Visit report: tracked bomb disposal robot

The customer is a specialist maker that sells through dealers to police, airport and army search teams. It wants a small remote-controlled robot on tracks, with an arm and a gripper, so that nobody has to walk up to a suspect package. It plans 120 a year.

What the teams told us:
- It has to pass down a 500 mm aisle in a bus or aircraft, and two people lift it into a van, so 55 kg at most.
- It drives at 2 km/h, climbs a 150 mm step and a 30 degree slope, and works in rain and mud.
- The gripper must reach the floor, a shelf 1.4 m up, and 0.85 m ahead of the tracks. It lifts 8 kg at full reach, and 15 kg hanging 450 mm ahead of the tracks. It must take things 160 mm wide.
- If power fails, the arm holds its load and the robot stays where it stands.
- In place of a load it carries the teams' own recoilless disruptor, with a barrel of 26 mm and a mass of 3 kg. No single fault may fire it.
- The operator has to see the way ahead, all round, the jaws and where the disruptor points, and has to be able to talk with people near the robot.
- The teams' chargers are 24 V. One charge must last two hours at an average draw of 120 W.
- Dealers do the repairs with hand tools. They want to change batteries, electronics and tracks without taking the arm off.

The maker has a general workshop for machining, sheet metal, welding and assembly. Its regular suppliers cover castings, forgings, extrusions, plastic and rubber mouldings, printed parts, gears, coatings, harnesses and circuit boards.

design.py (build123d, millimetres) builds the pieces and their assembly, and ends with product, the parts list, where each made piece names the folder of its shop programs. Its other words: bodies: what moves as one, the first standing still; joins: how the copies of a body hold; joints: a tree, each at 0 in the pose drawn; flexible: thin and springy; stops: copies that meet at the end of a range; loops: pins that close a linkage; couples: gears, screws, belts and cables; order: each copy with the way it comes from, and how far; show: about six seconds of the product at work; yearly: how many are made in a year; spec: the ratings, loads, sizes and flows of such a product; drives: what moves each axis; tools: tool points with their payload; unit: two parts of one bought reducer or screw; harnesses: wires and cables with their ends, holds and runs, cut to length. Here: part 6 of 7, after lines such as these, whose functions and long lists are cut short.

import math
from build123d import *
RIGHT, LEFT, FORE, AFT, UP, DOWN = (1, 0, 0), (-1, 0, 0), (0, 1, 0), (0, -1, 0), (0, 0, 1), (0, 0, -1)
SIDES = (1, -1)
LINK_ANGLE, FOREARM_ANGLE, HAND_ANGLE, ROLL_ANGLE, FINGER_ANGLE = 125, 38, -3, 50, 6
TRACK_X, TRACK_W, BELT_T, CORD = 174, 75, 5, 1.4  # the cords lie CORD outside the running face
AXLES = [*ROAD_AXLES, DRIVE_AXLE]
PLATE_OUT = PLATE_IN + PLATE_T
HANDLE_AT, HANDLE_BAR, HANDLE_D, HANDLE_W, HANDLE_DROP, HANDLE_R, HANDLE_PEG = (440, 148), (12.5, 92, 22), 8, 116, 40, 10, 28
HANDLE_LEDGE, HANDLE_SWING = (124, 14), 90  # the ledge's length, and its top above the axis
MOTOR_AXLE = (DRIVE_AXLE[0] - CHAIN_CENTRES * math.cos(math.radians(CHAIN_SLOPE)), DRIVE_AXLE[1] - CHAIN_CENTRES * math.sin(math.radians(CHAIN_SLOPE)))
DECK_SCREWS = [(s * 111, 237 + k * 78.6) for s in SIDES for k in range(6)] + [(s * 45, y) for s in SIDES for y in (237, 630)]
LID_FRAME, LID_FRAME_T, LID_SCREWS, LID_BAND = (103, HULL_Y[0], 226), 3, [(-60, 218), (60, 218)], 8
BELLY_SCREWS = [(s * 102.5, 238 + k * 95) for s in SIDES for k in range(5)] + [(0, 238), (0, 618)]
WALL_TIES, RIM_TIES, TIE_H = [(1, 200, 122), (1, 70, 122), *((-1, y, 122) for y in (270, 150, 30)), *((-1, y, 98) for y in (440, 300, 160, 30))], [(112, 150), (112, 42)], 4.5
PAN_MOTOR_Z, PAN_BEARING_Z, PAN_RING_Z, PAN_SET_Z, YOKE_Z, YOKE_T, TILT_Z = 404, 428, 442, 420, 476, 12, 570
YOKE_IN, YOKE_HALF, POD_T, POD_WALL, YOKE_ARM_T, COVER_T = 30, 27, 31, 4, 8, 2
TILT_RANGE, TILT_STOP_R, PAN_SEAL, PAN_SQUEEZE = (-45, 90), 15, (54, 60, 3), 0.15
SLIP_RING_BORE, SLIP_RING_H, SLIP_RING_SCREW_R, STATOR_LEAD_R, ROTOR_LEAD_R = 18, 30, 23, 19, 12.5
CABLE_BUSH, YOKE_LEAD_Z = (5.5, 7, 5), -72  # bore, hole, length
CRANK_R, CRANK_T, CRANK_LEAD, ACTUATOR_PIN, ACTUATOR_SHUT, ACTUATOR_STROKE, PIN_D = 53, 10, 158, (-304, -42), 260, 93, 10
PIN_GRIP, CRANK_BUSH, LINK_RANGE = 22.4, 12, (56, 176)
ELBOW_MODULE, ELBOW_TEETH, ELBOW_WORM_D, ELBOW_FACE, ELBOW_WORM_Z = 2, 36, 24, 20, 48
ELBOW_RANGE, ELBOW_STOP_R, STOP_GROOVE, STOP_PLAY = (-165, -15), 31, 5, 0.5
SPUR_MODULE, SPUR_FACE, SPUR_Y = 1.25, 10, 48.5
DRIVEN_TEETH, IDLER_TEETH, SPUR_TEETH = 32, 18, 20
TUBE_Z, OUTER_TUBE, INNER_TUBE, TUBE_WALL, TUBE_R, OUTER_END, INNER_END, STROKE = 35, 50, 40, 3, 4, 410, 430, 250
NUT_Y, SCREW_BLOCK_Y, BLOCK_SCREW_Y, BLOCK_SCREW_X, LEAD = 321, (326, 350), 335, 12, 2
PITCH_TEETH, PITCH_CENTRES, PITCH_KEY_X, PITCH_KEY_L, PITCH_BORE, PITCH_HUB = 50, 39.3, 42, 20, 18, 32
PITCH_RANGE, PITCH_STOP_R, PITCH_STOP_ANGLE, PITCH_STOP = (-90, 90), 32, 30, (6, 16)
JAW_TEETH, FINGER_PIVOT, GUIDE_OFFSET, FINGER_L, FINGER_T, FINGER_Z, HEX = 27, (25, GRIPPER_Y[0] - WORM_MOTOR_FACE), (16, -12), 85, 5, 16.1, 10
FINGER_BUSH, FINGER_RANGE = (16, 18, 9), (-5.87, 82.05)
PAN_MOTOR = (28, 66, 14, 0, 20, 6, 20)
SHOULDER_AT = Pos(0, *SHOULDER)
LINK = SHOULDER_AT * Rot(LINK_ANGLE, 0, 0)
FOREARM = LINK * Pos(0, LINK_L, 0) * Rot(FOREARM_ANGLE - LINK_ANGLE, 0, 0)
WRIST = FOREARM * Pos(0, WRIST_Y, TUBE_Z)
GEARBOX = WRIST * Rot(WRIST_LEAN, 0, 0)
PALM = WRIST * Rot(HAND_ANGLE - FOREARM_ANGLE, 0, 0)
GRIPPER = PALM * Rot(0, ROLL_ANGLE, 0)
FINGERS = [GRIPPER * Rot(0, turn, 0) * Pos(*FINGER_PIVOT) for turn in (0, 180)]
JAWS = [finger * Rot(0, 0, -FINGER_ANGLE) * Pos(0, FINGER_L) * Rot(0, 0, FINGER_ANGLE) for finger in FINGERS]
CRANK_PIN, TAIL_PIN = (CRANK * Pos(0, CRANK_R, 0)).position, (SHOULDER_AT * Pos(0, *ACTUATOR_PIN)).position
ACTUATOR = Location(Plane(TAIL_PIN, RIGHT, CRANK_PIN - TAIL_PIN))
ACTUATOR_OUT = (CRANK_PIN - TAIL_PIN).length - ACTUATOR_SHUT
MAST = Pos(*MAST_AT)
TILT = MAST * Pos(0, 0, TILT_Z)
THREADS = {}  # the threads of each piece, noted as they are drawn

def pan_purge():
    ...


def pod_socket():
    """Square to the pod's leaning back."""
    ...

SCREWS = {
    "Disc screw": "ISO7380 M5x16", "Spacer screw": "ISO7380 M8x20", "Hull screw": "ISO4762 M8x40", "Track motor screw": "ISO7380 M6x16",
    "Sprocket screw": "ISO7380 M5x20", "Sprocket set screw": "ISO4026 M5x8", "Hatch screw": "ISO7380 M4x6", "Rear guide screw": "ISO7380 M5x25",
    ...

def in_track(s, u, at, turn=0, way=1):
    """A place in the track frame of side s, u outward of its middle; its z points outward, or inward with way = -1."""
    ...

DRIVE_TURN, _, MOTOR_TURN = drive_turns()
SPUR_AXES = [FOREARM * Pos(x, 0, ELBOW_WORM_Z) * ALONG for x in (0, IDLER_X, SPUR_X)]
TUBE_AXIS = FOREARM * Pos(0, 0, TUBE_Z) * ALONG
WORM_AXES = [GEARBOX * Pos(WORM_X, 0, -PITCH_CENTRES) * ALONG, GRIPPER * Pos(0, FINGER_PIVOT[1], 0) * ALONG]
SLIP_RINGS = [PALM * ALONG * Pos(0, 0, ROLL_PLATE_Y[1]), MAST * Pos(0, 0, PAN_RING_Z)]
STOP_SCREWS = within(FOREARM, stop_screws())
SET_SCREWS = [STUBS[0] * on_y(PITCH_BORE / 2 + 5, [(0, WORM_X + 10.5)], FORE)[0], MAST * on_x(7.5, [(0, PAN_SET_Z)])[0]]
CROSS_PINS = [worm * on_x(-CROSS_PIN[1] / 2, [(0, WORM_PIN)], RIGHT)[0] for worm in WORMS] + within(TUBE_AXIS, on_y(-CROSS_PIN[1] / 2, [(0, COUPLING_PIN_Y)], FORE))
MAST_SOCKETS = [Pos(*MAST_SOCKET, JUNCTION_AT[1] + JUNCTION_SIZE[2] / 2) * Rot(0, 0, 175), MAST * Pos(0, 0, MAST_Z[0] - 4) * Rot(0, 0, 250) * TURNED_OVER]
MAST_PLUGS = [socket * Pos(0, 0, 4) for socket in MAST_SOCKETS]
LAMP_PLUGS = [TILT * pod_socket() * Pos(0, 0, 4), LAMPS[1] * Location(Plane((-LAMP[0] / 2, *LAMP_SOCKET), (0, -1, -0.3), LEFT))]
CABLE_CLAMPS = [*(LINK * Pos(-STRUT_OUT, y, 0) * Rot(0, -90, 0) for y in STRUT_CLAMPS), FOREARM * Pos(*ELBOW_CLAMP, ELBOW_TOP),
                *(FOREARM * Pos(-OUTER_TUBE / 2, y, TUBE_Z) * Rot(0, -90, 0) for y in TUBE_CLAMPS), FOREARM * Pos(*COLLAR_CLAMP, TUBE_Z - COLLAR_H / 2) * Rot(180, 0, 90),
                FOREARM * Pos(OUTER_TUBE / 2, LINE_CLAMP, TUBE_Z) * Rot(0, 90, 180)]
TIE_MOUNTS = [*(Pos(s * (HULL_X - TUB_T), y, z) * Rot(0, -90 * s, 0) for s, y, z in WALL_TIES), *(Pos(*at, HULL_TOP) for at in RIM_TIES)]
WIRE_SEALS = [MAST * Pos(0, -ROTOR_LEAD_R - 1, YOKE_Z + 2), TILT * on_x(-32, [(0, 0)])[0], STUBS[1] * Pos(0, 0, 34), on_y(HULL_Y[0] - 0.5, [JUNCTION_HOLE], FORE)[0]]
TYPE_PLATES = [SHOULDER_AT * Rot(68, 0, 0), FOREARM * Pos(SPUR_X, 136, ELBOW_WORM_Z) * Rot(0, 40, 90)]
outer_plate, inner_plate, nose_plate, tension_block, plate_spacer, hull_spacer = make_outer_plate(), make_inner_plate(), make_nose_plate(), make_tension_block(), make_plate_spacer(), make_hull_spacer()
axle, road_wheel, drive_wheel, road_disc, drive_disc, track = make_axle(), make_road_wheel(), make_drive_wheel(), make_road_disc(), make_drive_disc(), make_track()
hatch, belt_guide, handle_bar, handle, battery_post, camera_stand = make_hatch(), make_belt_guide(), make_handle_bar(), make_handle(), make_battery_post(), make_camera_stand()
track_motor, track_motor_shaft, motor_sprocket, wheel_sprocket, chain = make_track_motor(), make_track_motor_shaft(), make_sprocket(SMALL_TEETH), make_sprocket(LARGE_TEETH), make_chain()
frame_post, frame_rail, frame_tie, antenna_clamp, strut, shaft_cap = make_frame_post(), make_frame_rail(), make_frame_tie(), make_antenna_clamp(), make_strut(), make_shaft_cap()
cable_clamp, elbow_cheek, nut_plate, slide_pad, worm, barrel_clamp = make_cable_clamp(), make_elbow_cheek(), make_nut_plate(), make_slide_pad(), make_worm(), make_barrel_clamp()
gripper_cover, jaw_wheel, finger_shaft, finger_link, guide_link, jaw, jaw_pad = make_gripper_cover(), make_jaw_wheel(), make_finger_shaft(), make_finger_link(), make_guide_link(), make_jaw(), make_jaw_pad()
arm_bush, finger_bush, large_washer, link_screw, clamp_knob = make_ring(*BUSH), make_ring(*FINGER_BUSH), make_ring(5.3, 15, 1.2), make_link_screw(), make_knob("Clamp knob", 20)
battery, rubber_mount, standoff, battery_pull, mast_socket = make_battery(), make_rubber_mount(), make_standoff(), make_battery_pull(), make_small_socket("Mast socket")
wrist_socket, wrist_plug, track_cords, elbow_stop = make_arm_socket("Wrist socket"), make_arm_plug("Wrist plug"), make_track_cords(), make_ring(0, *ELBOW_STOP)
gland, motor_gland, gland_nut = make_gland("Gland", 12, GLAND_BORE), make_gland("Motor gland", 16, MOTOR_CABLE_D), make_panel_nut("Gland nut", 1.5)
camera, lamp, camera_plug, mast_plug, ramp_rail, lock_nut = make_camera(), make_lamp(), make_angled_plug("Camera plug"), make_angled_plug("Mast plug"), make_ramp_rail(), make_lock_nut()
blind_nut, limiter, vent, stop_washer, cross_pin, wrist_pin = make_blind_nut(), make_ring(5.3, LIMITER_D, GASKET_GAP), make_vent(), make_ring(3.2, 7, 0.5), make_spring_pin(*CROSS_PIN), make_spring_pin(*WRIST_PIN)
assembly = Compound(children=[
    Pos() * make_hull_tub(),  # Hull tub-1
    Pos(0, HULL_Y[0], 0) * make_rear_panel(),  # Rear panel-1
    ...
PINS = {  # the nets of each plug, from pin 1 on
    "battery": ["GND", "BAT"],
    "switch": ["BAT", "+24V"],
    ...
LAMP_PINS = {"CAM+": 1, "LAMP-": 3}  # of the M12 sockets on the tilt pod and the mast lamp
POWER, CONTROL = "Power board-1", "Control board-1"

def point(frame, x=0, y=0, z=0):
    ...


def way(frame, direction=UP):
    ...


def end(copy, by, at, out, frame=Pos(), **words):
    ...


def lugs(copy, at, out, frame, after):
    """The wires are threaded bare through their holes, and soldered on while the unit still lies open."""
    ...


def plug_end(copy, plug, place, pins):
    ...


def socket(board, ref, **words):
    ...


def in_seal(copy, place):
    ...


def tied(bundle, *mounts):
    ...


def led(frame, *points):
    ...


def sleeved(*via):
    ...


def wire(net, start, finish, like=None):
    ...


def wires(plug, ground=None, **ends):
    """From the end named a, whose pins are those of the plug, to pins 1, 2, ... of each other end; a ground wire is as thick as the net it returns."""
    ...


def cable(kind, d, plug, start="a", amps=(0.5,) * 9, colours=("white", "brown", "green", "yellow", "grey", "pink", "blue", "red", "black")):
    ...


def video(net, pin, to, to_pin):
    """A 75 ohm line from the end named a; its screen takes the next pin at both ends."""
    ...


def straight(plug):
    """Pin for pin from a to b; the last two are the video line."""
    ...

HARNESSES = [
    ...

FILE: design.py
    {"name": "Mast feed", "after": "Mount screw-5", "ends": {"a": socket(CONTROL, "J5", fitted_in_place=True), "b": end("Mast socket-1", "lead", (0, 0, -7), DOWN, MAST_SOCKETS[0])},
     "holds": {**tied(4, 6, 7, 8, 9), "panel": in_seal("Panel grommet-1", WIRE_SEALS[3])},
     "runs": [sleeved("a", 155, [-84, 506, 128], [-104, 508, 130], [-108, 478, 104], "t6", 142, "t7", 142, "t8", 132, "t9", 105, [-108, -8, 104], [-88, -26, 125], "panel", 37, "b")], **straight("mast")},
    {"name": "Mast cable", "ends": {name: plug_end(f"Mast socket-{k + 1}", f"Mast plug-{k + 1}", MAST_PLUGS[k], 12) for k, name in enumerate("ab")},
     "runs": [["a", 255, [-185, -50, 190], [-216, -16, 222], [-190, 35, 264], "b"]], "cables": cable("9x0.14 screened cable", 5.5, "mast")},  # its last two cores are a screened pair
    {"name": "Mast", "after": "Slip ring screw-3",
     "ends": {"a": end("Mast socket-2", "solder", (0, 0, -7), DOWN, MAST_SOCKETS[1], pitch=1.1), "pan": lugs("Pan motor-1", (0, 0, PAN_MOTOR_Z - PAN_MOTOR[1]), DOWN, MAST, "Slip ring screw-3"),
              "ring": end("Slip ring-1", "lead", (-STATOR_LEAD_R, 0, 0), DOWN, SLIP_RINGS[1])},
     "runs": [["a", 80, *led(MAST, (12, 4, 314), (0, 16, 319), (-8, 4, 324)), "pan"], ["a", 184, *led(MAST, (14, -6, 315), (0, -18, 321), (-18, -4, 337), (-18.5, 0, 392)), "ring"]],
     "wires": wires("mast", pan=(1, 2), ring=range(3, 8)), "cables": video("ZOOM_VIDEO", 8, "ring", 6)},

    {"name": "Head", "after": "Yoke arm screw-1",
     "ends": {"a": end("Slip ring rotor-1", "lead", (0, -ROTOR_LEAD_R, SLIP_RING_H), UP, SLIP_RINGS[1]), "tilt": end("Tilt motor-1", "solder", (YOKE_IN + POD_WALL + 12.5, 0, -62.5), DOWN, TILT),
              "zoom": lugs("Zoom block-1", (8, -20, -20), AFT, TILT, "Wire seal-2"), "lamp": lugs("Pod socket-1", (0, 0, -7), DOWN, TILT * pod_socket(), "Pod socket-1")},
     "holds": {"base": in_seal("Wire seal-1", WIRE_SEALS[0]), "pivot": in_seal("Wire seal-2", WIRE_SEALS[1])},
     "runs": [["a", 9, "base", 65, *led(TILT, (14, -11, -73), (32, -8, -74)), "tilt"], sleeved("base", 145, *led(TILT, (-14, -6, YOKE_LEAD_Z), (-38, 0, YOKE_LEAD_Z), (-56, 0, -38), (-48, 0, -4)), "pivot"),
              ["pivot", 80, *led(TILT, (-10, -14, 0), (2, -32, -8)), "zoom"], ["base", 112, *led(TILT, (14, -12, -73), (32, -8.5, -74), (42, -14, -66), (47, -14, -50)), "lamp"]],
     "wires": [*(wire(PINS["mast"][pin + 1], f"a.{pin}", to) for pin, to in ((1, "tilt.1"), (2, "tilt.2"), (3, "zoom.1"), (4, "zoom.2"))),
               *(wire(net, f"a.{pin}", f"lamp.{LAMP_PINS[net]}") for pin, net in ((3, "CAM+"), (5, "LAMP-")))], "cables": video("ZOOM_VIDEO", 6, "zoom", 3)},
    {"name": "Lamp lead", "after": "Camera plug-5", "ends": {"a": plug_end("Pod socket-1", "Camera plug-4", LAMP_PLUGS[0], 4), "b": plug_end("Mast lamp-1", "Camera plug-5", LAMP_PLUGS[1], 4)},
     "runs": [sleeved("a", 135, *led(TILT, (22, -66, 20), (-10, -84, 32), (-36, -72, 38)), "b")], "wires": [[net, f"a.{k}", f"b.{k}", "AWG26 PTFE flex black", 0.25] for net, k in LAMP_PINS.items()]},
]


# ---------------------------------------------------------------- product

def each(name, count, lot=0):
    """The names of count copies: the first so many, or a later lot of that size."""
    return [f"{name}-{lot * count + k + 1}" for k in range(count)]


def one(*names):
    return [f"{name}-1" for name in names]


def rings(name, *numbers):
    return [f"{name} bearing {ring}-{n}" for n in numbers for ring in ("inner", "outer")]


def put(copies, direction=None, travel=40, frame=Pos(), **words):
    step = {"put": [copies] if isinstance(copies, str) else copies, **words}
    return {**step, "from": way(frame, direction), "travel": travel} if direction else step


def aside(name, steps, *arrival, **words):
    """Builds a group on the bench, then brings it in."""
    return [{"group": name, "steps": steps}, put("@" + name, *arrival, **words)]


def hinge(name, on, frame, axis=RIGHT, span=None, **words):
    return {"name": name, "type": "hinge", "on": on, "moves": words.pop("moves", name), "at": point(frame), "axis": way(frame, axis), **({"range": span} if span else {}), **words}


OLIVE, BLACK, ANODISED, BARE, NYLON, STEEL = "#4a4f4b paint", "#1f2022 paint", "#2c2d2f anodised", "aluminium", "#242326 plastic", "blackened steel"
MADE = [
    ("aluminium 5052-H32", OLIVE, ["Hull tub", "Rear panel", "Front panel", "Hull rim", "Belly plate", "Battery lid", "Lid frame", "Hatch"]),
    ("aluminium 5052-H32", BLACK, ["Camera stand", "Camera arm"]),
    ("aluminium 5052-H32", BARE, ["Electronics tray", "Battery cradle", "Battery strap"]),
    ("aluminium 6061-T6", OLIVE, ["Deck", "Inner plate", "Outer plate", "Nose plate", "Right bracket", "Left bracket", "Strut", "Cross piece", "Elbow housing", "Elbow cheek", "Gear case", "Root flange",
                                  "Outer tube", "Pitch housing", "Pitch cover", "Wrist cheek"]),
    ("aluminium 6061-T6", BLACK, ["Frame post", "Frame rail", "Frame tie", "Antenna clamp", "Mast clamp", "Mast tube", "Mast foot", "Pan head", "Yoke base", "Tilt pod", "Pod cover", "Yoke arm", "Zoom housing", "Zoom bezel"]),
    ("aluminium 6061-T6", ANODISED, ["Hull spacer", "Tension block", "Inner tube", "Wrist collar", "Wrist body", "Roll plate", "Roll housing", "Gripper body", "Gripper cover"]),
    ("aluminium 6061-T6", "#8c8d89 paint", ["Junction box", "Shaft cap"]),
    ("aluminium 6061-T6", BARE, ["Plate spacer", "Axle", "Handle bar", "Battery post", "Stalk", "Screw block", "Screw spacer", "Tool saddle", "Saddle cap", "Tool rail", "Barrel clamp"]),
    ("aluminium 7075-T6", ANODISED, ["Roll spindle", "Finger link", "Guide link", "Jaw", "Pitch stub"]),
    ("stainless steel 303", "stainless steel", ["Pitch shaft", "Finger shaft", "Pan spindle", "Trunnion", "Coupling"]),
    ("structural steel S355", OLIVE, ["Handle"]),
    ("structural steel S355", STEEL, ["Crank", "Shoulder shaft", "Elbow shaft", "Nut plate"]),
    ("alloy steel 42CrMo4", STEEL, ["Elbow worm", "Worm"]),
    ("case-hardening steel 16MnCr5", STEEL, ["Spur gear", "Idler gear", "Driven gear"]),
    ("PA6", NYLON, ["Road wheel", "Drive wheel", "Road disc", "Drive disc"]),
    ("acetal (POM)", NYLON, ["Belt guide", "Ramp rail", "Cable clamp", "Slide pad", "Nose bush"]),
    ("phosphor bronze", "bronze", ["Gib"]),
    ("ASA", "#4a4f4b plastic", ["Pitch hood"]),
    ("rubber NR", "#38393b rubber", ["Track", "Jaw pad"]),
    ("foam", "black rubber", ["Deck gasket", "Lid gasket", "Belly gasket", "Battery pad", "Battery liner"]),  # closed-cell EPDM
    ("felt", "felt", ["Pan seal"]),
    ("FR4", "green", ["Power board", "Control board"]),
]
BOUGHT = [  # what it is sold as, material, finish, and its parts with their grams
    ("right-angle planetary gear motor 24 V 200 W, 16 to 1, 187 rpm, 8.7 N m, with spring brake 24 V 8 W, IP65", "steel", BLACK, {"Track motor": 2150, "Track motor shaft": 55}),
    ("sprocket 06B-1, 15 teeth, bore 15, keyway 5, short hub", "steel C45", "steel", {"Motor sprocket": 105}),
    ("plate sprocket 06B-1, 25 teeth, finish-bored 44.2 with five bolt holes", "steel C45", "steel", {"Wheel sprocket": 115}),
    ("drive chain ISO 606, pitch 9.525, 50 links with the connecting link", "steel", "steel", {"Chain": 195}),
    ("electric linear actuator 24 V, 8000 N, 4 mm/s, stroke 93 to order, 5 A, self-locking, with end switches and 10k potentiometer", "steel", "steel", {"Actuator": 1300, "Actuator rod": 380}),
    # the arm's gear motors are of the precision class, rated for short-time duty
    ("planetary gear motor 40 mm, 24 V 90 W, 51 rpm, 12 N m at 4.2 A, encoder, IP65", "steel", BLACK, {"Elbow motor": 720, "Elbow motor shaft": 33}),
    ("planetary gear motor 28 mm, 24 V 30 W, 450 rpm, 0.6 N m at 1.7 A, encoder", "steel", "steel", {"Telescope motor": 260, "Telescope motor shaft": 5}),
    ("planetary gear motor 28 mm, 24 V 45 W, 125 rpm idle, 3.2 N m at 2.2 A, encoder, shaft with cross hole", "steel", "steel", {"Pitch motor": 260, "Pitch motor shaft": 6}),
    ("planetary gear motor 36 mm, four stages, 24 V 15 W, 8 rpm, 10 N m at 0.8 A, with spring brake 24 V 1.2 W", "steel", "steel", {"Roll motor": 430, "Roll motor shaft": 28}),
    ("planetary gear motor 28 mm, 24 V 15 W, 60 rpm idle, 3.8 N m at 1.5 A for seconds, shaft with cross hole", "steel", "steel", {"Jaw motor": 250, "Jaw motor shaft": 6}),
    ("planetary gear motor 28 mm, 24 V 2 W, 600 to 1, 5 rpm, 1 N m", "steel", "steel", {"Pan motor": 170, "Pan motor shaft": 6}),
    ("self-locking right-angle gear motor 24 V 3 W, 10 rpm, 1 N m", "zinc alloy", "zinc alloy", {"Tilt motor": 147, "Tilt motor shaft": 8}),
    # by DIN 3996, their flanks bear 500 to 650 MPa at the rated torques, of about 1000 allowed at this creeping speed, and their roots 50 to 70 of 128
    ("throated worm wheel, module 2, 36 teeth, right hand, CuAl10Fe5Ni5, finish-bored 30 with keyway", "aluminium bronze", "bronze", {"Elbow wheel": 605}),
    ("throated worm wheel, module 1.25, 50 teeth, right hand, CuAl10Fe5Ni5, finish-bored 18 with keyway and M4 hole", "aluminium bronze", "bronze", {"Pitch wheel": 219}),
    ("throated worm wheel, module 1.25, 27 teeth, right hand, CuAl10Fe5Ni5, hexagon bore 10", "aluminium bronze", "bronze", {"Jaw wheel": 78}),
    ("lead screw Tr10x2 with machined, cross-drilled end and bronze nut", "steel", "steel", {"Lead screw": 145, "Lead nut": 25}),
    ("through-bore slip ring, bore 18, 30 long, 5 ways of 2 A and one for 75 ohm video", "aluminium", NYLON, {"Slip ring": 42, "Slip ring rotor": 30}),
    ("separate pancake slip ring, bore 20, 2 ways of 2 A", "FR4", NYLON, {"Roll slip ring": 8, "Roll slip ring rotor": 7}),
    ("flanged ball bearing F6808-2RS 40 x 52 x 7", "bearing steel", "steel", {"Flanged bearing inner": 12, "Flanged bearing outer": 23}),
    ("angular contact ball bearing 7201 12 x 32 x 10", "bearing steel", "steel", {"Elbow bearing inner": 11, "Elbow bearing outer": 26}),
    ("angular contact ball bearing 7001 12 x 28 x 8", "bearing steel", "steel", {"Worm bearing inner": 6, "Worm bearing outer": 14}),
    ("angular contact ball bearing 7000 10 x 26 x 8", "bearing steel", "steel", {"Tip bearing inner": 5.5, "Tip bearing outer": 12.5}),
    ("BEARING 6804", "bearing steel", "steel", {"Wrist bearing inner": 6, "Wrist bearing outer": 12}),
    ("BEARING 6902", "bearing steel", "steel", {"Pan bearing inner": 5, "Pan bearing outer": 11}),
    ("angular contact ball bearing 7901 12 x 24 x 6", "bearing steel", "steel", {"Screw bearing inner": 3.5, "Screw bearing outer": 7.5}),
    ("oil-filled bronze collar bush ISO 2795, bore 30, 20 long", "sintered bronze", "bronze", {"Arm bush": 70}),
    ("plain bush 16 x 18 x 9, plastic", "acetal (POM)", NYLON, {"Finger bush": 0.7}),
    ("polymer collar bush, bore 12, 9 long", "acetal (POM)", NYLON, {"Tilt bush": 0.8}),
    ("V-ring seal 16", "rubber NBR", "black rubber", {"Pitch seal": 0.8}),
    ("shaft circlip DIN 471 40 x 1.75, groove 37.5 x 1.85", "spring steel", STEEL, {"Circlip": 6}),
    ("round-ended key 8 x 7, 30 long", "steel C45", "steel", {"Elbow key": 12.4}),
    ("square-ended key 6 x 6, 20 long", "steel C45", "steel", {"Pitch key": 5.6}),
    ("load pin 10 x 50, 10 kN, 17-4 PH, strain gauge bridge 350 ohm 1.5 mV/V, with screened lead", "stainless steel", "stainless steel", {"Tail pin": 31}),
    ("hardened dowel pin 8 m6 x 26, steel, ISO 8734", "steel", "steel", {"Idler pin": 10.2}),
    ("hardened dowel pin 8 m6 x 20, steel, ISO 8734", "steel", "steel", {"Elbow stop": 7.9}),
    ("hardened headed pin 10 x 26 with circlip groove", "steel", "steel", {"Crank pin": 19.5}),
    ("shaft circlip DIN 471 10 x 1, groove 9.6 x 1.1", "spring steel", STEEL, {"Pin circlip": 0.4}),
    ("slotted spring pin ISO 8752 3 x 14, heavy duty, 6.32 kN", "spring steel", STEEL, {"Cross pin": 0.5}),
    ("slotted spring pin ISO 8752 3 x 8, heavy duty, 6.32 kN", "spring steel", STEEL, {"Rotor pin": 0.3}),
    ("slotted spring pin ISO 8752 5 x 12, heavy duty, 17.54 kN", "spring steel", STEEL, {"Wrist pin": 1.2}),
    ("slotted spring pin ISO 8752 6 x 16, heavy duty, 26.04 kN", "spring steel", STEEL, {"Pitch stop": 2.2}),
    ("wrapped composite bush 8 x 10 x 10", "steel", "steel", {"Idler bush": 2}),
    ("wrapped composite bush 10 x 12 x 10, PTFE lined, 140 MPa", "steel", "steel", {"Crank bush": 2.5}),
    ("wrapped composite bush 12 x 14 x 8", "steel", "steel", {"Motor bush": 2.3}),
    ("ISO7089 M3", "stainless steel", "stainless steel", {"Stop washer": 0.12}),
    ("shim ring DIN 988 8 x 14 x 0.3, from a set of 0.1 to 0.5", "stainless steel", "stainless steel", {"Pad shim": 0.25}),
    ("ISO7040 M6", "stainless steel", "stainless steel", {"Handle nut": 2.4}),
    ("round spacer 5.3 x 10 x 2", "stainless steel", "stainless steel", {"Limiter": 0.8}),
    ("closed-end self-clinching nut M5, knurled shank", "stainless steel", "stainless steel", {"Blind nut": 4.3}),
    ("bonded seal M4, 4.7 x 8 x 1, nitrile", "steel", "steel", {"Mount seal": 0.2}),
    ("bonded seal M5, 5.7 x 10 x 1, nitrile", "steel", STEEL, {"Screw seal": 0.3}),
    ("bonded seal M6, 6.7 x 11 x 1, nitrile", "steel", "steel", {"Post seal": 0.4}),
    ("bonded seal M8, 8.7 x 14 x 1, nitrile", "steel", "steel", {"Hull seal": 0.6}),
    ("screw-in membrane vent M16 x 1.5, IP68", "stainless steel", "stainless steel", {"Vent": 16}),  # lets out the cells' gas
    ("endless woven aramid cord sleeve 2000 x 75 x 0.8, dipped for bonding to rubber", "aramid fabric", "#38393b rubber", {"Track cords": 110}),
    ("large washer ISO 7093 M5, 5.3 x 15 x 1.2", "stainless steel", "stainless steel", {"Large washer": 1.5}),
    ("low-head shoulder screw 6 x 5.5, M5", "stainless steel", "stainless steel", {"Link screw": 4}),
    ("star knob 30 with stud M8 x 20, self-locking by a nylon patch", "PA6", NYLON, {"Clamp knob": 18}),  # stays put while no barrel is fitted
    ("star knob 30 with stud M8 x 30", "PA6", NYLON, {"Saddle knob": 21}),
    ("sealed deep-cycle lead-acid battery 12 V 15 Ah, 151 x 98 x 95, M5 terminals", "ABS", NYLON, {"Battery": 4300}),
    ("self-adhesive pull handle of polyester webbing, 20 x 260", "polyester webbing", NYLON, {"Battery pull": 4}),
    ("sealed holder with maxi blade fuse 32 V 40 A and two leads", "PA6", NYLON, {"Fuse holder": 30}),
    ("self-adhesive blank type plate 28 x 16, anodised", "aluminium", BARE, {"Type plate": 0.6}),
    ("self-adhesive blank rating plate 28 x 16, anodised", "aluminium", BARE, {"Rating plate": 0.6}),
    ("digital radio with four-channel video encoder and two-way sound, 2.4 GHz, 12 V 8 W", "aluminium", BARE, {"Radio": 170}),
    ("glass-fibre collinear antenna 2.4 GHz, 50 ohm, with lead", "glass fibre", "#2b2d2c plastic", {"Antenna": 260}),
    ("sealed colour camera 12 V 2 W with two LEDs, M12 socket", "aluminium", BLACK, {"Camera": 140}),
    ("zoom block camera 10x, 12 V 3 W, control over the video line", "ABS", NYLON, {"Zoom block": 110}),
    ("glass window 36 x 2", "glass", "clear", {"Zoom window": 5}),
    ("sealed LED lamp 12 V 3 W", "aluminium", BLACK, {"Lamp": 85}),
    ("sealed LED lamp 12 V 3 W, M12 socket", "aluminium", BLACK, {"Mast lamp": 88}),
    ("panel socket M12, 4 solder contacts, front mount", "brass", "nickel", {"Pod socket": 12}),
    ("field-wired angled plug M12, 4 pins, yellow", "TPU", "#d9b43a plastic", {"Camera plug": 16}),
    ("field-wired angled plug M12, 12 pins", "TPU", NYLON, {"Mast plug": 18}),
    ("panel socket M12, 12 pins, front mount, 30 V 1.5 A", "brass", "nickel", {"Mast socket": 12}),
    ("panel inlet M16, 3 male pins, screw coupling, 60 V 10 A, with cap", "brass", "chrome", {"Charge socket": 35}),
    ("sealed key switch 19 mm, 28 V 4 A, key free only when off, with cap", "zinc alloy", "chrome", {"Arming switch": 45, "Arming switch nut": 4}),
    ("panel socket M12, 4 female contacts, B-coded, front mount, 60 V 4 A, with screened lead", "brass", "nickel", {"Line socket": 12}),
    ("field-wired angled plug M12, 4 pins, B-coded, screened", "TPU", NYLON, {"Line plug": 18}),
    ("panel socket M20, 2 shrouded female contacts, keyed bayonet coupling, 60 V 7 A, with cap and potted screened lead", "brass", "chrome", {"Firing socket": 50}),
    ("panel socket M17, 12 solder contacts, with O-ring and potting cup, IP68", "aluminium", "nickel", {"Forearm socket": 12}),
    ("panel socket M17, 20 solder contacts, with O-ring and potting cup, IP68", "aluminium", "nickel", {"Wrist socket": 12}),
    ("angled plug M17, 12 pins, with potting boot, IP68", "TPU", NYLON, {"Forearm plug": 24}),
    ("angled plug M17, 20 pins, with potting boot, IP68", "TPU", NYLON, {"Wrist plug": 24}),
    ("flat blanking plug for a 25 mm hole", "rubber CR", "black rubber", {"Collar plug": 1.4}),
    ("domed blanking plug for a 20 mm hole", "rubber CR", "black rubber", {"Pod cap": 5}),
    ("cable gland M12 x 1.5, nylon, IP68", "PA6", NYLON, {"Gland": 4}),
    ("cable gland M16 x 1.5, nylon, IP68", "PA6", NYLON, {"Motor gland": 7}),
    ("gland lock nut M16 x 1.5, 19 across flats", "brass", "nickel", {"Gland nut": 4}),
    ("self-adhesive mount for cable ties, 14 square", "PA6", NYLON, {"Tie mount": 0.4}),
    ("multi-hole rubber lead-through plug for a 7 mm bore", "silicone", "black rubber", {"Wire seal": 0.2}),
    ("multi-hole rubber lead-through plug for a 13 mm bore", "silicone", "black rubber", {"Wrist seal": 0.9}),
    ("sealing grommet for a 13 mm hole and a 4 mm cable", "silicone", "black rubber", {"Panel grommet": 0.9}),
    ("rubber cable bush for a 7 mm hole", "rubber CR", "black rubber", {"Cable bush": 0.1}),
    ("anti-vibration mount 15 x 15, M4 female at both ends", "steel and rubber", "black rubber", {"Rubber mount": 8}),
    ("brass board spacer 10 long, tapped M3 right through", "brass", "brass", {"Standoff": 1.7}),
    ("sealed snap-in rocker battery switch 32 V 50 A, with potted leads", "PA6", "#9a9c9c plastic", {"Main switch": 35}),
    ("emergency stop button 16 mm, 30 mm head, twist release, 1 NC, for panels to 6 mm", "PA6", "#a02020 plastic", {"Stop button": 20, "Stop button nut": 1}),
    ("toggle latch with hook, 60 long", "stainless steel", BLACK, {"Latch": 30}),
    ("sealed speaker 8 ohm 2 W with microphone and flange gasket", "ABS", NYLON, {"Intercom": 70}),
]


def track_bodies(k):
    side, bodies = ("right", "left")[k], {}
    for i in range(5):
        w = 5 * k + i
        hub = each("Axle", 1, w) + each("Flanged bearing inner", 2, w) + each("Disc screw", 4, w)
        if i < 4:
            bodies[f"{side} wheel {i + 1}"] = hub + each("Road wheel", 1, 4 * k + i) + each("Road disc", 2, 4 * k + i)
        else:
            bodies[f"{side} track"] = hub + each("Drive wheel", 1, k) + each("Drive disc", 2, k) + each("Wheel sprocket", 1, k) + each("Sprocket screw", 5, k)
    bodies[f"{side} motor"] = [f"{name}-{k + 1}" for name in ("Track motor shaft", "Motor sprocket", "Sprocket set screw")]
    bodies[f"{side} handle"] = each("Handle", 1, k)
    return bodies


def track_joints(k):
    side, s = ("right", "left")[k], SIDES[k]
    names = [*(f"wheel {i + 1}" for i in range(4)), "track", "motor"]
    return [*(hinge(f"{side} {name}", "chassis", Pos(s * TRACK_X, *at), LEFT) for name, at in zip(names, [*AXLES, MOTOR_AXLE])),
            hinge(f"{side} handle", "chassis", Pos(s * (TRACK_X + PLATE_OUT + HANDLE_D / 2 + 0.2), *HANDLE_AT), (0, -s, 0), [0, HANDLE_SWING], slack=True)]


def track_couples(k):
    side, n = ("right", "left")[k], k + 1
    return [*({"follows": f"{side} wheel {i + 1}", "drive": f"{side} track", "between": [f"Road wheel-{4 * k + i + 1}", f"Drive wheel-{n}"], "belt": f"Track-{n}"} for i in range(4)),
            {"follows": f"{side} motor", "drive": f"{side} track", "between": [f"Motor sprocket-{n}", f"Wheel sprocket-{n}"], "belt": f"Chain-{n}"}]


def track_joins(k):
    joins = []
    for i in range(5):
        w = 5 * k + i
        joins += [[copy, f"Axle-{w + 1}", "press"] for copy in each("Flanged bearing inner", 2, w) + [f"Road wheel-{4 * k + i + 1}" if i < 4 else f"Drive wheel-{k + 1}"]]
    return joins


def track_steps(k):
    side, s, n = ("right", "left")[k], SIDES[k], k + 1
    out, inward = (s, 0, 0), (-s, 0, 0)

    def wheel(i, *parts):
        """The bearings are pressed onto the axle on the bench, by their inner rings."""
        w = 5 * k + i
        return aside(f"{side} wheel {i + 1}", [put(f"Axle-{w + 1}"), *(put(copies, out, 80) for copies in parts), put(rings("Flanged", 2 * w + 1), inward), put(rings("Flanged", 2 * w + 2), out)], out, 90)

    steps = [put(f"Inner plate-{n}"), put(f"Ramp rail-{2 * k + 1}", out), put(each("Ramp screw", 2, 2 * k), inward), put([f"Track motor-{n}", f"Track motor shaft-{n}"], out), put(each("Track motor screw", 4, k), inward),
             *aside(f"{side} tensioner", [put(f"Nose plate-{2 * k + 1}"), put(f"Tension block-{n}", out), put(f"Nose screw-{2 * k + 1}", inward), put(f"Jack screw-{n}", FORE)], out, 80),
             put(each("Plate spacer", 4, k), out, 80), put(f"Spacer screw-{5 * n}", inward)]
    for i in range(4):
        steps += wheel(i, f"Road wheel-{4 * k + i + 1}")
    steps += wheel(4, f"Drive wheel-{n}", f"Wheel sprocket-{n}", each("Sprocket screw", 5, k))
    steps += [put(f"Motor sprocket-{n}", out), put(f"Sprocket set screw-{n}", LEFT, 20, in_track(s, 0, MOTOR_AXLE, MOTOR_TURN)), put(f"Chain-{n}", in_place="wound"),
              *aside(f"{side} outer plate", [put(f"Outer plate-{n}"), put(f"Ramp rail-{2 * n}", inward), put(each("Ramp screw", 2, 2 * k + 1), out),
                                             put(f"Handle-{n}", out), put(f"Handle bar-{n}", out), put(each("Handle screw", 2, k), out), put(each("Handle nut", 2, k), inward)], out),
              put(f"Nose plate-{2 * n}", out), put(each("Spacer screw", 5, k)[:4] + [f"Nose screw-{2 * n}"], out), put(f"Nut plate-{n}", inward), put(each("Tension screw", 2, k), out, 100),
              put(f"Track cords-{n}", in_place="wound"), put(f"Track-{n}", in_place="wound"),  # it is endless, and is rolled on from the side with the tensioner slack and the outer discs off
              put(f"Hatch-{n}", out), put(each("Hatch screw", 4, k), out)]
    for f, direction in enumerate((inward, out)):
        steps += [put(each("Road disc", 8, k)[f::2] + each("Drive disc", 1, 2 * k + f) + each("Belt guide", 2, 2 * k + f), direction),
                  put([copy for i in range(5) for copy in each("Disc screw", 2, 10 * k + 2 * i + f)] + each("Rear guide screw", 2, 2 * k + f) + each("Front guide screw", 2, 2 * k + f), direction)]
    return [put([f"Motor gland-{n}", f"Vent-{n}"], out), put(each("Gland nut", 4)[k::2], path=[[-40 * s, 0, 0], [0, 40, 0], [0, 0, 60]]), put(each("Hull spacer", 3, k), out), *aside(f"{side} track frame", steps, out),
            *(put(each(name, 3, k), path=[[-75 * s, 0, 0], [0, 0, 110]]) for name in ("Hull seal", "Hull screw"))]


def worm_steps(k, motor):
    """A worm on its gearmotor, with both bearings, pushed into its housing."""
    axis = WORM_AXES[k]
    return [*aside(f"{motor.lower()} drive", [put(f"Worm-{k + 1}"), put(rings("Worm", k + 1), DOWN, 20, axis), put(rings("Tip", k + 1), UP, 20, axis),
                                              put(one(f"{motor} motor", f"{motor} motor shaft"), DOWN, 30, axis), put(f"Cross pin-{k + 1}", UP, 20, CROSS_PINS[k])], DOWN, 70, axis),
            put(each("Motor screw", 4, k + 2), DOWN, 40, axis)]


def finger_steps(k):
    frame = FINGERS[k]
    steps = [put(f"Jaw wheel-{k + 1}", RIGHT, 50, frame), put(f"Finger shaft-{k + 1}", UP, 45, frame), put(f"Gripper cover-{k + 1}", RIGHT, 20, frame), put(each("Gripper cover screw", 2, k), RIGHT, 20, frame)]
    for j, direction in enumerate((UP, DOWN)):
        n = 2 * k + j + 1
        steps += [put(f"{name}-{n + shift}", direction, 30, frame) for name, shift in (("Finger bush", 0), ("Finger link", 0), ("Large washer", 1), ("End screw", 1), ("Guide link", 0))]
    steps += aside(f"jaw {k + 1}", [put(f"Jaw-{k + 1}"), put(f"Jaw pad-{k + 1}", LEFT, 20, frame)], FORE, 40, frame)
    return steps + [put(each("Link screw", 3, 2 * k + j), direction, 30, frame) for j, direction in enumerate((UP, DOWN))]


GRIPPER_STEPS = [put("Gripper body-1"), *worm_steps(1, "Jaw"), *finger_steps(0), *finger_steps(1)]
HAND_STEPS = [
    put("Roll housing-1"), *aside("spindle", [put("Roll spindle-1"), put(rings("Flanged", 22), AFT, 100, PALM), put("Rotor pin-1", AFT, 30, PALM)], FORE, 100, PALM),
    put(rings("Flanged", 21), AFT, 40, PALM), put("Circlip-1", AFT, 30, PALM), put("Roll slip ring rotor-1", AFT, 30, PALM),
    *aside("roll drive", [put("Roll plate-1"), put("Cable bush-1", FORE, 20, PALM), put(one("Roll motor", "Roll motor shaft"), AFT, 60, PALM), put(each("Roll motor screw", 4), FORE, 30, PALM),
                          put("Roll slip ring-1", FORE, 30, PALM), put(each("Slip ring screw", 2), FORE, 30, PALM)], AFT, 30, PALM),
    put("Wrist body-1", AFT, 80, PALM), *(put(each("Hand screw", 2, k), path=[[54 * v for v in way(PALM, FORE)], [60 * s, 0, 0]]) for k, s in enumerate(SIDES)),
    *aside("gripper", GRIPPER_STEPS, FORE, 90, PALM), put(each("Spindle screw", 4), FORE, 30, PALM),
    put(one("Pitch shaft", "Pitch stop"), RIGHT), put(each("Stub screw", 4), RIGHT), put(rings("Wrist", 1), RIGHT, 50),
    put("Pitch stub-1", LEFT), put(each("Stub screw", 4, 1), LEFT), put(rings("Wrist", 2), LEFT), put("Wrist seal-1", LEFT)]
SLIDE_STEPS = [
    put("Inner tube-1"), put("Wrist collar-1", FORE, 30, FOREARM), put("Cable bush-3", DOWN, 20, FOREARM), put("Nose bush-1", AFT, 360, FOREARM), put("Gib-1", LEFT, 20),
    *aside("screw drive", [put("Coupling-1"), put(rings("Screw", 1), AFT, 20, FOREARM), put(one("Lead screw", "Lead nut"), AFT, 20, FOREARM), put("Cross pin-3", UP, 20, CROSS_PINS[2]),
                           put("Screw spacer-1", FORE, 20, FOREARM), put(rings("Screw", 2), FORE, 20, FOREARM), put("Screw block-1", AFT, 300, FOREARM),
                           put(one("Telescope motor", "Telescope motor shaft"), FORE, 30, FOREARM), put(each("Motor screw", 4, 1), FORE, 95, FOREARM)], AFT, 400, FOREARM),
    put(each("Block screw", 4)[::2], UP, 20, FOREARM), put(each("Block screw", 4)[1::2], DOWN, 20, FOREARM),
    *(put(each(name, 8)[k::4], direction, 20, FOREARM) for k, direction in enumerate((UP, DOWN, LEFT, RIGHT)) for name in ("Pad shim", "Slide pad"))]
ELBOW_STEPS = [
    put("Elbow housing-1"), put(rings("Elbow", 1), FORE, 90, FOREARM),
    *aside("elbow shaft", [put("Elbow shaft-1"), put("Elbow key-1", FORE, 20, LINK), put("Elbow wheel-1", RIGHT, 70)], RIGHT, 80),
    *(step for k, direction in enumerate((RIGHT, LEFT)) for step in (*aside(f"cheek {k + 1}", [put(f"Elbow cheek-{k + 1}"), put(f"Arm bush-{k + 3}", direction)], direction), put(each("Cheek screw", 5, k), direction))),
    *aside("worm shaft", [put("Elbow worm-1"), put(rings("Elbow", 2), FORE, 40, FOREARM)], FORE, 90, FOREARM, lead=math.pi * ELBOW_MODULE, at=point(SPUR_AXES[0])),
    *(put(copies, FORE, 40, FOREARM) for copies in ("Gear case-1", each("Case screw", 2), "Idler pin-1", "Motor bush-1", "Driven gear-1")),
    *aside("idler", [put("Idler gear-1"), put("Idler bush-1", FORE, 20, FOREARM)], FORE, 40, FOREARM)]
FOREARM_STEPS = [
    put("Root flange-1"), put("Outer tube-1", FORE, 20, FOREARM), put("Stalk-1", FORE, 360, FOREARM),
    put(one("Elbow motor", "Elbow motor shaft"), FORE, 30, FOREARM), put(each("Motor screw", 4), FORE, 130, FOREARM), put("Spur gear-1", AFT, 30, FOREARM),
    *aside("elbow", ELBOW_STEPS, AFT, 30, FOREARM), put(each("Upper root screw", 2) + each("Lower root screw", 2), FORE, 40, FOREARM),
    *aside("inner tube", SLIDE_STEPS, FORE, 370, FOREARM),  # the lead nut is locked into the stalk beforehand, and the motor draws the screw into it
    *(put(f"{name}-{k + 1}", UP, 20, place) for k, place in enumerate(STOP_SCREWS) for name in ("Stop washer", "Stop screw")), put(each("Gib screw", 2), LEFT, 20),
    *aside("left cheek", [put("Wrist cheek-1"), put("Wrist socket-2", LEFT)], LEFT), put(each("Wrist screw", 2, 1), LEFT), put("Collar plug-1", FORE, 20, FOREARM), *aside("hand", HAND_STEPS, RIGHT, 90),
    put("Pitch key-1", FORE, 20, PALM),
    put(each("Wrist pin", 2), RIGHT), *aside("pitch housing", [put("Pitch housing-1"), *worm_steps(0, "Pitch"),
                                                               put("Pitch wheel-1", path=[[4 * v for v in way(GEARBOX)], [40, 0, 0]])], RIGHT, 60),
    put(each("Wrist screw", 2), RIGHT, 50), put("Shaft set screw-1", UP, 12, SET_SCREWS[0]),
    put("Pitch hood-1", AFT, 90, GEARBOX), put("Pitch cover-1", RIGHT), put(each("Pitch cover screw", 4) + each("Hood screw", 2), RIGHT), put("Pitch seal-1", RIGHT),
    *aside("claw camera", [put("Camera arm-1"), put("Camera-3", RIGHT), put(each("Camera screw", 2, 2), LEFT)], RIGHT), put("Large washer-1", RIGHT, 50), put("End screw-1", RIGHT, 60), put("Camera plug-3", AFT, 20, PALM),
    put("Camera stand-2", UP, 30, FOREARM), put(each("Stand screw", 2, 1), UP, 30, FOREARM), put("Camera-2", UP, 80, FOREARM), put(each("Camera screw", 2, 1), LEFT), put("Camera plug-2", AFT, 15, FOREARM),
    put("Lamp-1", UP, 50, FOREARM), put(each("Lamp screw", 2), RIGHT, 50),
    put("Tool saddle-1", DOWN, 70, FOREARM), put("Saddle cap-1", UP, 20, FOREARM), put(each("Saddle screw", 2), UP, 30, FOREARM), put("Saddle knob-1", LEFT), put(each("Wrist pin", 2, 1), RIGHT),
    *aside("tool rail", [put("Tool rail-1"), put(each("Barrel clamp", 2) + ["Firing socket-1"], RIGHT), put(each("Rail screw", 4), LEFT), put(each("Clamp knob", 2), RIGHT)], RIGHT), put(each("Rail screw", 2, 2), RIGHT)]
DECK_STEPS = [
    put("Deck-1"), put(each("Gland", 2) + one("Forearm socket", "Wrist socket", "Line socket"), UP), put("Stop button-1", UP), put("Stop button nut-1", DOWN),
    *aside("shoulder", [put("Right bracket-1"), put("Arm bush-1", RIGHT), put("Tail pin-1", LEFT),
                        *aside("crank", [put("Shoulder shaft-1"), put("Crank-1", RIGHT, 60), put("Crank bush-1", RIGHT), put(one("Actuator", "Actuator rod"), DOWN, 60, ACTUATOR), put("Crank pin-1", LEFT), put("Pin circlip-1", RIGHT)], LEFT, 80),
                        *aside("left bracket", [put("Left bracket-1"), put("Arm bush-2", LEFT)], LEFT, 60), put(each("Bracket screw", 4), LEFT, 50)], UP, 70),
    put(each("Foot screw", 6), DOWN),
    put("Strut-1", RIGHT, 14), *aside("forearm", FOREARM_STEPS, LEFT), put("Cross piece-1", LEFT), put("Strut-2", LEFT),
    *(put(each(name, 4)[k::2], direction, 21) for k, direction in enumerate((RIGHT, LEFT)) for name in ("Shaft cap", "Cap screw")), put(each("Cross screw", 2), RIGHT), put(each("Cross screw", 2, 1), LEFT),
    put("Elbow stop-1", RIGHT), put("Elbow stop-2", LEFT), *(put(copy, UP, 20, place) for copy, place in zip(one("Type plate", "Rating plate"), TYPE_PLATES)),
    put(one("Forearm plug", "Wrist plug", "Line plug"), UP, 15), put("Wrist plug-2", LEFT, 15),
    *aside("drive camera", [put("Camera stand-1"), put("Camera-1", RIGHT), put(each("Camera screw", 2), LEFT)], UP), put(each("Stand screw", 2), path=[[0, 0, 12], [30, 0, 0]]), put("Camera plug-1", AFT, 15),
    *(put(copy, UP, 20, place) for place, *pair in zip(CABLE_CLAMPS, each("Cable clamp", 7), [*each("Clamp screw", 3), *each("Tube clamp screw", 2), "Clamp screw-4", "Tube clamp screw-3"]) for copy in pair)]
LIMITERS = each("Limiter", len(BELLY_SCREWS + DECK_SCREWS + LID_SCREWS))
BELLY_STEPS = [put("Belly plate-1"), put("Belly gasket-1", UP), put(LIMITERS[:len(BELLY_SCREWS)] + each("Rubber mount", 4), UP), put(each("Mount seal", 4), DOWN), put(each("Mount screw", 4), DOWN)]
TRAY_STEPS = [put("Electronics tray-1"), put(each("Standoff", 12), UP), put(each("Board screw", 12), DOWN), put(one("Power board", "Control board", "Radio"), UP), put(each("Board screw", 12, 1) + each("Radio screw", 2), UP)]
FRAME_STEPS = [put("Frame rail-1"), put(each("Frame tie", 2), FORE), put("Frame rail-2", FORE), put(each("Frame post", 4), DOWN),
               put(["Antenna clamp-2", "Mast clamp-1"], DOWN, 250), put("Antenna clamp-1", DOWN, 80), put(each("Antenna set screw", 2), FORE), put(each("Post set screw", 2), RIGHT)]
ZOOM_STEPS = [put("Zoom housing-1"), put("Purge screw-2", AFT), put(one("Trunnion", "Tilt stop"), LEFT), put("Wire seal-2", LEFT), put("Zoom block-1", FORE, 70), put(each("Zoom screw", 2), DOWN),
              *aside("bezel", [put("Zoom bezel-1"), put("Zoom window-1", AFT)], FORE), put(each("Bezel screw", 4), FORE)]
MAST_STEPS = [
    put("Pan head-1"), put(one("Pan motor", "Pan motor shaft"), DOWN), put(each("Pan motor screw", 4), UP, 75),
    *aside("pan spindle", [put("Pan spindle-1"), put(rings("Pan", 1), UP), put(rings("Pan", 2), UP)], UP, 60), put("Shaft set screw-2", RIGHT),
    put(one("Slip ring", "Slip ring rotor"), UP), put(each("Slip ring screw", 2, 1) + ["Pan seal-1"], UP), put("Yoke base-1", UP), put(one("Yoke screw", "Rotor screw", "Wire seal"), UP, 50),
    *aside("tilt drive", [put("Tilt pod-1"), put("Pod socket-1", UP, 20, LAMP_PLUGS[0]), put(one("Tilt motor", "Tilt motor shaft"), RIGHT, 50), put(each("Tilt motor screw", 4), LEFT), *aside("zoom camera", ZOOM_STEPS, LEFT),
                          put("Tilt set screw-1", UP), put("Mast lamp-1", UP), put(each("Lamp screw", 2, 1), UP, 50)], UP), put(each("Pod foot screw", 2), DOWN),
    *aside("yoke arm", [put("Yoke arm-1"), put(["Tilt bush-1", "Cable bush-2"], RIGHT)], LEFT), put(each("Yoke arm screw", 2), LEFT), put("Pod cover-1", RIGHT), put(each("Pod screw", 3) + ["Pod cap-1"], RIGHT),
    put("Purge screw-1", UP, 20, pan_purge()), *(put(f"Camera plug-{k}", UP, 15, place) for k, place in enumerate(LAMP_PLUGS, 4)),
    put("Mast tube-1", DOWN, 90), *aside("mast foot", [put("Mast foot-1"), put("Mast socket-2", DOWN)], DOWN), put("Mast screw-3", FORE), put("Mast screw-4", AFT)]
ELBOW_SPAN, PITCH_SPAN = [LINK_ANGLE - FOREARM_ANGLE + at for at in ELBOW_RANGE], [FOREARM_ANGLE - HAND_ANGLE + at for at in PITCH_RANGE]

product = {
    "name": "Tracked bomb disposal robot",
    "yearly": 120,
    "pieces": {
        **{name: {"folder": name.lower().replace(" ", "_"), "material": material, "finish": finish, **({"threads": THREADS[name]} if name in THREADS else {})} for material, finish, names in MADE for name in names},
        **{name: {"bought": sold, "material": material, "finish": finish, "grams": grams, **({"threads": THREADS[name]} if name in THREADS else {}), **({"flexible": True} if name in ("Circlip", "Pin circlip") else {})}
           for sold, material, finish, parts in BOUGHT for name, grams in parts.items()},
        **{name: {"bought": size, "material": "stainless steel A2", "finish": "stainless steel"} for name, size in SCREWS.items()},
    },
    "bodies": {
        "chassis": ["Hull tub-1"], **track_bodies(0), **track_bodies(1),
        "actuator": ["Actuator-1"],
        "actuator rod": one("Actuator rod", "Crank pin", "Pin circlip"),
        "lower link": one("Shoulder shaft", "Crank", "Crank bush", "Cross piece", "Elbow shaft", "Elbow key", "Elbow wheel") + each("Strut", 2) + each("Cross screw", 4) + each("Shaft cap", 4) + each("Cap screw", 4)
        + each("Cable clamp", 2) + each("Clamp screw", 2) + each("Elbow stop", 2),
        "forearm": one("Elbow housing", "Gear case", "Root flange", "Outer tube", "Idler pin", "Elbow motor", "Motor bush", "Nose bush", "Gib", "Stalk", "Lead nut", "Lamp", "Tool saddle", "Saddle cap", "Saddle knob", "Tool rail", "Firing socket")
        + [copy for name in ("Elbow cheek", "Elbow bearing outer", "Case screw", "Upper root screw", "Lower root screw", "Lamp screw", "Saddle screw", "Barrel clamp", "Clamp knob", "Gib screw") for copy in each(name, 2)]
        + each("Arm bush", 2, 1) + each("Cheek screw", 10) + each("Motor screw", 4) + each("Stop washer", 7) + each("Stop screw", 7) + each("Rail screw", 6) + each("Cable clamp", 5)[2:] + ["Cable clamp-7", "Clamp screw-3"] + each("Tube clamp screw", 3)
        + ["Camera stand-2", "Camera-2", "Camera plug-2", "Rating plate-1"] + each("Wrist pin", 2, 1) + each("Stand screw", 2, 1) + each("Camera screw", 2, 1),
        "elbow worm": one("Elbow worm", "Driven gear") + each("Elbow bearing inner", 2),
        "elbow idler": one("Idler gear", "Idler bush"),
        "elbow motor": one("Elbow motor shaft", "Spur gear"),
        "inner tube": one("Inner tube", "Wrist collar", "Screw block", "Screw spacer", "Telescope motor", "Pitch housing", "Wrist cheek", "Pitch hood", "Pitch cover", "Pitch motor", "Collar plug", "Worm bearing outer", "Tip bearing outer")
        + [copy for name in ("Block screw", "Wrist screw", "Pitch cover screw") for copy in each(name, 4)] + each("Slide pad", 8) + each("Pad shim", 8) + each("Motor screw", 12)[4:] + ["Cable clamp-6", "Clamp screw-4", "Cable bush-3", "Wrist socket-2", "Wrist plug-2"]
        + [copy for name in ("Screw bearing outer", "Wrist bearing outer", "Wrist pin", "Hood screw") for copy in each(name, 2)],
        "lead screw": one("Lead screw", "Coupling", "Telescope motor shaft") + each("Screw bearing inner", 2) + ["Cross pin-3"],
        "pitch worm": one("Worm", "Pitch motor shaft", "Cross pin", "Worm bearing inner", "Tip bearing inner"),
        "hand": one("Wrist body", "Pitch shaft", "Pitch stub", "Pitch stop", "Pitch wheel", "Pitch key", "Pitch seal", "Camera arm", "End screw", "Roll plate", "Roll housing", "Roll motor", "Roll slip ring", "Wrist seal", "Cable bush")
        + ["Shaft set screw-1", "Large washer-1", "Camera-3", "Camera plug-3"] + each("Camera screw", 2, 2) + each("Wrist bearing inner", 2) + each("Stub screw", 8) + each("Hand screw", 4)
        + each("Roll motor screw", 4) + each("Slip ring screw", 2) + each("Flanged bearing outer", 2, 10),
        "gripper": one("Gripper body", "Roll spindle", "Roll motor shaft", "Roll slip ring rotor", "Rotor pin", "Circlip", "Jaw motor") + each("Flanged bearing inner", 2, 10) + each("Spindle screw", 4) + each("Motor screw", 4, 3)
        + ["Worm bearing outer-2", "Tip bearing outer-2"] + each("Gripper cover", 2) + each("Gripper cover screw", 4) + each("Finger bush", 4) + each("Link screw", 12)[::3],
        "jaw worm": ["Worm-2", "Jaw motor shaft-1", "Cross pin-2", "Worm bearing inner-2", "Tip bearing inner-2"],
        **{f"finger {k + 1}": [f"Jaw wheel-{k + 1}", f"Finger shaft-{k + 1}"] + each("Finger link", 2, k) + each("Large washer", 5)[1 + 2 * k:3 + 2 * k] + each("End screw", 5)[1 + 2 * k:3 + 2 * k] for k in range(2)},
        **{f"jaw {k + 1}": [f"Jaw-{k + 1}", f"Jaw pad-{k + 1}"] + each("Link screw", 3, 2 * k)[1:] + each("Link screw", 3, 2 * k + 1)[1:] for k in range(2)},
        **{f"guide link {k + 1}": [f"Guide link-{k + 1}"] for k in range(4)},
        "yoke": one("Yoke base", "Pan spindle", "Pan motor shaft", "Yoke screw", "Tilt pod", "Pod cover", "Pod cap", "Tilt motor", "Yoke arm", "Tilt bush", "Wire seal", "Slip ring rotor", "Rotor screw") + ["Shaft set screw-2", "Cable bush-2", "Pod socket-1", "Camera plug-4"]
        + each("Pan bearing inner", 2) + each("Pod foot screw", 2) + each("Pod screw", 3) + each("Tilt motor screw", 4) + each("Yoke arm screw", 2),

        "zoom camera": one("Zoom housing", "Tilt motor shaft", "Tilt set screw", "Tilt stop", "Trunnion", "Zoom block", "Zoom bezel", "Zoom window") + ["Mast lamp-1", "Camera plug-5", "Wire seal-2", "Purge screw-2"] + each("Lamp screw", 2, 1) + each("Zoom screw", 2) + each("Bezel screw", 4),
    },
    "joins": [
        # All welds are TIG, made before coating and before the rest of the order
        # The bolted faces of shoulder housing, junction box, elbow, wrist and camera head are sealed with liquid gasket, which is not drawn
        # But for the elbow worm's, the bearings' outer rings slide in H7 bores, and are shut in endwise.
        *([*one(a, b), "weld"] for a, b in (("Rear panel", "Hull tub"), ("Front panel", "Hull tub"), ("Hull rim", "Hull tub"), ("Hull rim", "Rear panel"), ("Hull rim", "Front panel"),
                                            ("Battery lid", "Lid frame"), ("Crank", "Shoulder shaft"), ("Outer tube", "Root flange"), ("Wrist collar", "Inner tube"))),
        *([rail, tie, "weld"] for rail in each("Frame rail", 2) for tie in each("Frame tie", 2)),
        *([f"Frame post-{k + 1}", f"Frame rail-{k % 2 + 1}", "weld"] for k in range(4)),
        *track_joins(0), *track_joins(1),
        *([f"{name}-{k + 1}", seat, "press"] for name, seats in {
            "Arm bush": ["Right bracket-1", "Left bracket-1", *each("Elbow cheek", 2)], "Finger bush": ["Gripper body-1"] * 4, "Tilt bush": ["Yoke arm-1"], "Idler bush": ["Idler gear-1"],  # bushes are sold oversize for H7
            "Cross pin": [*each("Worm", 2), "Coupling-1"], "Rotor pin": ["Roll spindle-1"], "Idler pin": ["Gear case-1"], "Wrist pin": ["Wrist collar-1"] * 2 + ["Tool saddle-1"] * 2, "Blind nut": ["Hull tub-1"] * len(BELLY_SCREWS),
            "Cable bush": one("Roll plate", "Yoke arm", "Wrist collar"), "Wire seal": ["Yoke base-1", "Trunnion-1"], "Wrist seal": ["Pitch stub-1"], "Panel grommet": ["Rear panel-1"],
            "Screw bearing inner": ["Coupling-1"] * 2,
            "Worm bearing inner": each("Worm", 2), "Tip bearing inner": each("Worm", 2), "Crank bush": ["Crank-1"], "Motor bush": ["Gear case-1"],
            "Elbow stop": each("Strut", 2), "Pitch stop": ["Wrist body-1"], "Collar plug": ["Wrist collar-1"], "Pod cap": ["Pod cover-1"],
            "Wrist bearing inner": ["Pitch shaft-1", "Pitch stub-1"], "Pan bearing inner": ["Pan spindle-1"] * 2}.items() for k, seat in enumerate(seats)),
        *([ring, "Roll spindle-1", "press"] for ring in each("Flanged bearing inner", 2, 10)), ["Elbow bearing inner-2", "Elbow worm-1", "press"],
        ["Jaw pad-1", "Jaw-1", "glue"], ["Jaw pad-2", "Jaw-2", "glue"], ["Zoom window-1", "Zoom bezel-1", "glue"], ["Battery pad-1", "Battery strap-1", "glue"], ["Pan seal-1", "Pan head-1", "glue"],
        ["Trunnion-1", "Zoom housing-1", "glue"], ["Crank pin-1", "Actuator rod-1", "glue"], ["Elbow bearing inner-1", "Elbow worm-1", "glue"],  # retaining compound
        *([screw, "Outer tube-1", "glue"] for screw in each("Gib screw", 2)),  # low-strength thread locker, so that the gib stays set and can be set again
        *([ring, "Elbow housing-1", "glue"] for ring in each("Elbow bearing outer", 2)), ["Battery liner-1", "Battery cradle-1", "glue"],
        *([f"Track-{n}", f"Track cords-{n}", "overmould"] for n in (1, 2)), *([f"Battery pull-{n}", f"Battery-{n}", "glue"] for n in (1, 2)),
        ["Type plate-1", "Right bracket-1", "glue"], ["Rating plate-1", "Elbow motor-1", "glue"], ["Main switch-1", "Rear panel-1", "snap"], ["Pin circlip-1", "Crank pin-1", "snap"],
        *([mount, "Hull tub-1" if k < len(WALL_TIES) else "Hull rim-1", "glue"] for k, mount in enumerate(each("Tie mount", len(TIE_MOUNTS)))),
    ],
    "joints": [
        *track_joints(0), *track_joints(1),
        hinge("shoulder", "chassis", SHOULDER_AT, span=[at - LINK_ANGLE for at in LINK_RANGE], moves="lower link"),
        hinge("actuator", "chassis", ACTUATOR),
        {"name": "actuator rod", "type": "slide", "on": "actuator", "moves": "actuator rod", "at": point(ACTUATOR, z=200), "axis": way(ACTUATOR), "range": [-ACTUATOR_OUT, ACTUATOR_STROKE - ACTUATOR_OUT]},
        hinge("elbow", "lower link", FOREARM, span=ELBOW_SPAN, moves="forearm"),
        *(hinge(name, "forearm", axis * Pos(0, 0, SPUR_Y), UP) for name, axis in zip(("elbow worm", "elbow idler", "elbow motor"), SPUR_AXES)),
        {"name": "telescope", "type": "slide", "on": "forearm", "moves": "inner tube", "at": point(TUBE_AXIS, z=OUTER_END), "axis": way(TUBE_AXIS), "range": [0, STROKE]},
        hinge("lead screw", "inner tube", TUBE_AXIS * Pos(0, 0, SCREW_BLOCK_Y[0]), UP),
        hinge("wrist pitch", "inner tube", WRIST, span=PITCH_SPAN, moves="hand"),
        hinge("pitch worm", "inner tube", WORM_AXES[0], UP),
        hinge("wrist roll", "hand", PALM * Pos(0, 60, 0), FORE, moves="gripper"),
        hinge("jaw worm", "gripper", WORM_AXES[1], UP),
        hinge("jaws", "gripper", FINGERS[0], DOWN, [at - FINGER_ANGLE for at in FINGER_RANGE], moves="finger 1"),
        hinge("finger 2", "gripper", FINGERS[1], DOWN),
        *(hinge(f"jaw {k + 1}", f"finger {k + 1}", JAWS[k], UP) for k in range(2)),
        *(hinge(f"guide link {k + 1}", "gripper", FINGERS[k // 2] * Pos(*GUIDE_OFFSET, SIDES[k % 2] * (FINGER_Z + FINGER_T / 2)), DOWN) for k in range(4)),
        hinge("camera pan", "chassis", MAST * Pos(0, 0, PAN_RING_Z), UP, [-180, 180], moves="yoke"),
        hinge("camera tilt", "yoke", TILT, span=list(TILT_RANGE), moves="zoom camera"),
    ],
    "stops": [{"joint": "telescope", "at": 0, "between": ["Inner tube-1", "Root flange-1"]}, {"joint": "telescope", "at": STROKE, "between": ["Slide pad-1", "Stop screw-1"]},
              *({"joint": "jaws", "at": at - FINGER_ANGLE, "between": pair} for at, pair in zip(FINGER_RANGE, (each("Jaw pad", 2), one("Finger link", "Guide link")))),
              *({"joint": "camera tilt", "at": at, "between": one("Tilt stop", "Yoke arm")} for at in TILT_RANGE),
              *({"joint": "elbow", "at": at, "between": one("Elbow cheek", "Elbow stop")} for at in ELBOW_SPAN), *({"joint": "wrist pitch", "at": at, "between": one("Pitch stop", "Pitch housing")} for at in PITCH_SPAN),
              *({"joint": f"{side} handle", "at": at, "between": [f"Handle-{n}", f"{name}-{n}"]} for n, side in enumerate(("right", "left"), 1) for at, name in ((0, "Outer plate"), (HANDLE_SWING, "Handle bar")))],
    "loops": [{"between": ["actuator rod", "lower link"], "at": list(CRANK_PIN), "axis": RIGHT},
              *({"between": [f"guide link {k + 1}", f"jaw {k // 2 + 1}"], "at": point(JAWS[k // 2], *GUIDE_OFFSET, SIDES[k % 2] * (FINGER_Z + FINGER_T / 2)), "axis": way(GRIPPER)} for k in range(4))],
    "couples": [
        *track_couples(0), *track_couples(1),
        {"follows": "elbow worm", "drive": "elbow", "ratio": -ELBOW_TEETH, "between": ["Elbow worm-1", "Elbow wheel-1"]},
        {"follows": "elbow idler", "drive": "elbow worm", "ratio": -DRIVEN_TEETH / IDLER_TEETH, "between": ["Idler gear-1", "Driven gear-1"]},
        {"follows": "elbow motor", "drive": "elbow idler", "ratio": -IDLER_TEETH / SPUR_TEETH, "between": ["Spur gear-1", "Idler gear-1"]},
        {"follows": "lead screw", "drive": "telescope", "ratio": 360 / LEAD, "between": ["Lead screw-1", "Lead nut-1"], "unit": True},
        {"follows": "pitch worm", "drive": "wrist pitch", "ratio": -PITCH_TEETH, "between": ["Worm-1", "Pitch wheel-1"]},
        {"follows": "jaw worm", "drive": "jaws", "ratio": -JAW_TEETH, "between": ["Worm-2", "Jaw wheel-1"]},
        {"follows": "finger 2", "drive": "jaw worm", "ratio": -1 / JAW_TEETH, "between": ["Jaw wheel-2", "Worm-2"]},
    ],
    "drives": [
        *({"joint": f"{side} track", "by": [f"Track motor-{k + 1}", f"Track motor shaft-{k + 1}"], "rated": 14, "peak": 21, "speed": 670, "brake": True} for k, side in enumerate(("right", "left"))),
        {"joint": "shoulder", "by": one("Actuator", "Actuator rod"), "rated": 185, "peak": 220, "speed": 5.3, "brake": True},  # at full reach, on a lever of 27 mm, less friction; 400 in mid range
        {"joint": "elbow", "by": one("Elbow motor", "Elbow motor shaft"), "rated": 165, "peak": 185, "speed": 5.3, "brake": True},  # with 27 % through gears and worm; freshly greased they pass on 38
        {"joint": "telescope", "by": one("Telescope motor", "Telescope motor shaft"), "rated": 610, "peak": 750, "speed": 15, "brake": True},
        {"joint": "wrist pitch", "by": one("Pitch motor", "Pitch motor shaft"), "rated": 50, "peak": 55, "speed": 15, "brake": True},  # with 31 % through the worm
        {"joint": "wrist roll", "by": one("Roll motor", "Roll motor shaft"), "rated": 10, "peak": 12, "speed": 48, "brake": True},
        {"joint": "jaws", "by": one("Jaw motor", "Jaw motor shaft"), "rated": 18, "peak": 31, "speed": 13, "brake": True},  # with 31 % through the worm; it closes at its peak, 180 N on each pad, and the worm holds that
        {"joint": "camera pan", "by": one("Pan motor", "Pan motor shaft"), "rated": 1, "peak": 2, "speed": 30},
        {"joint": "camera tilt", "by": one("Tilt motor", "Tilt motor shaft"), "rated": 1, "peak": 2, "speed": 48, "brake": True},
    ],
    "tools": [{"on": "Gripper body-1", "at": point(GRIPPER, y=FINGER_PIVOT[1] + FINGER_L + 25), "payload_kg": 8}],
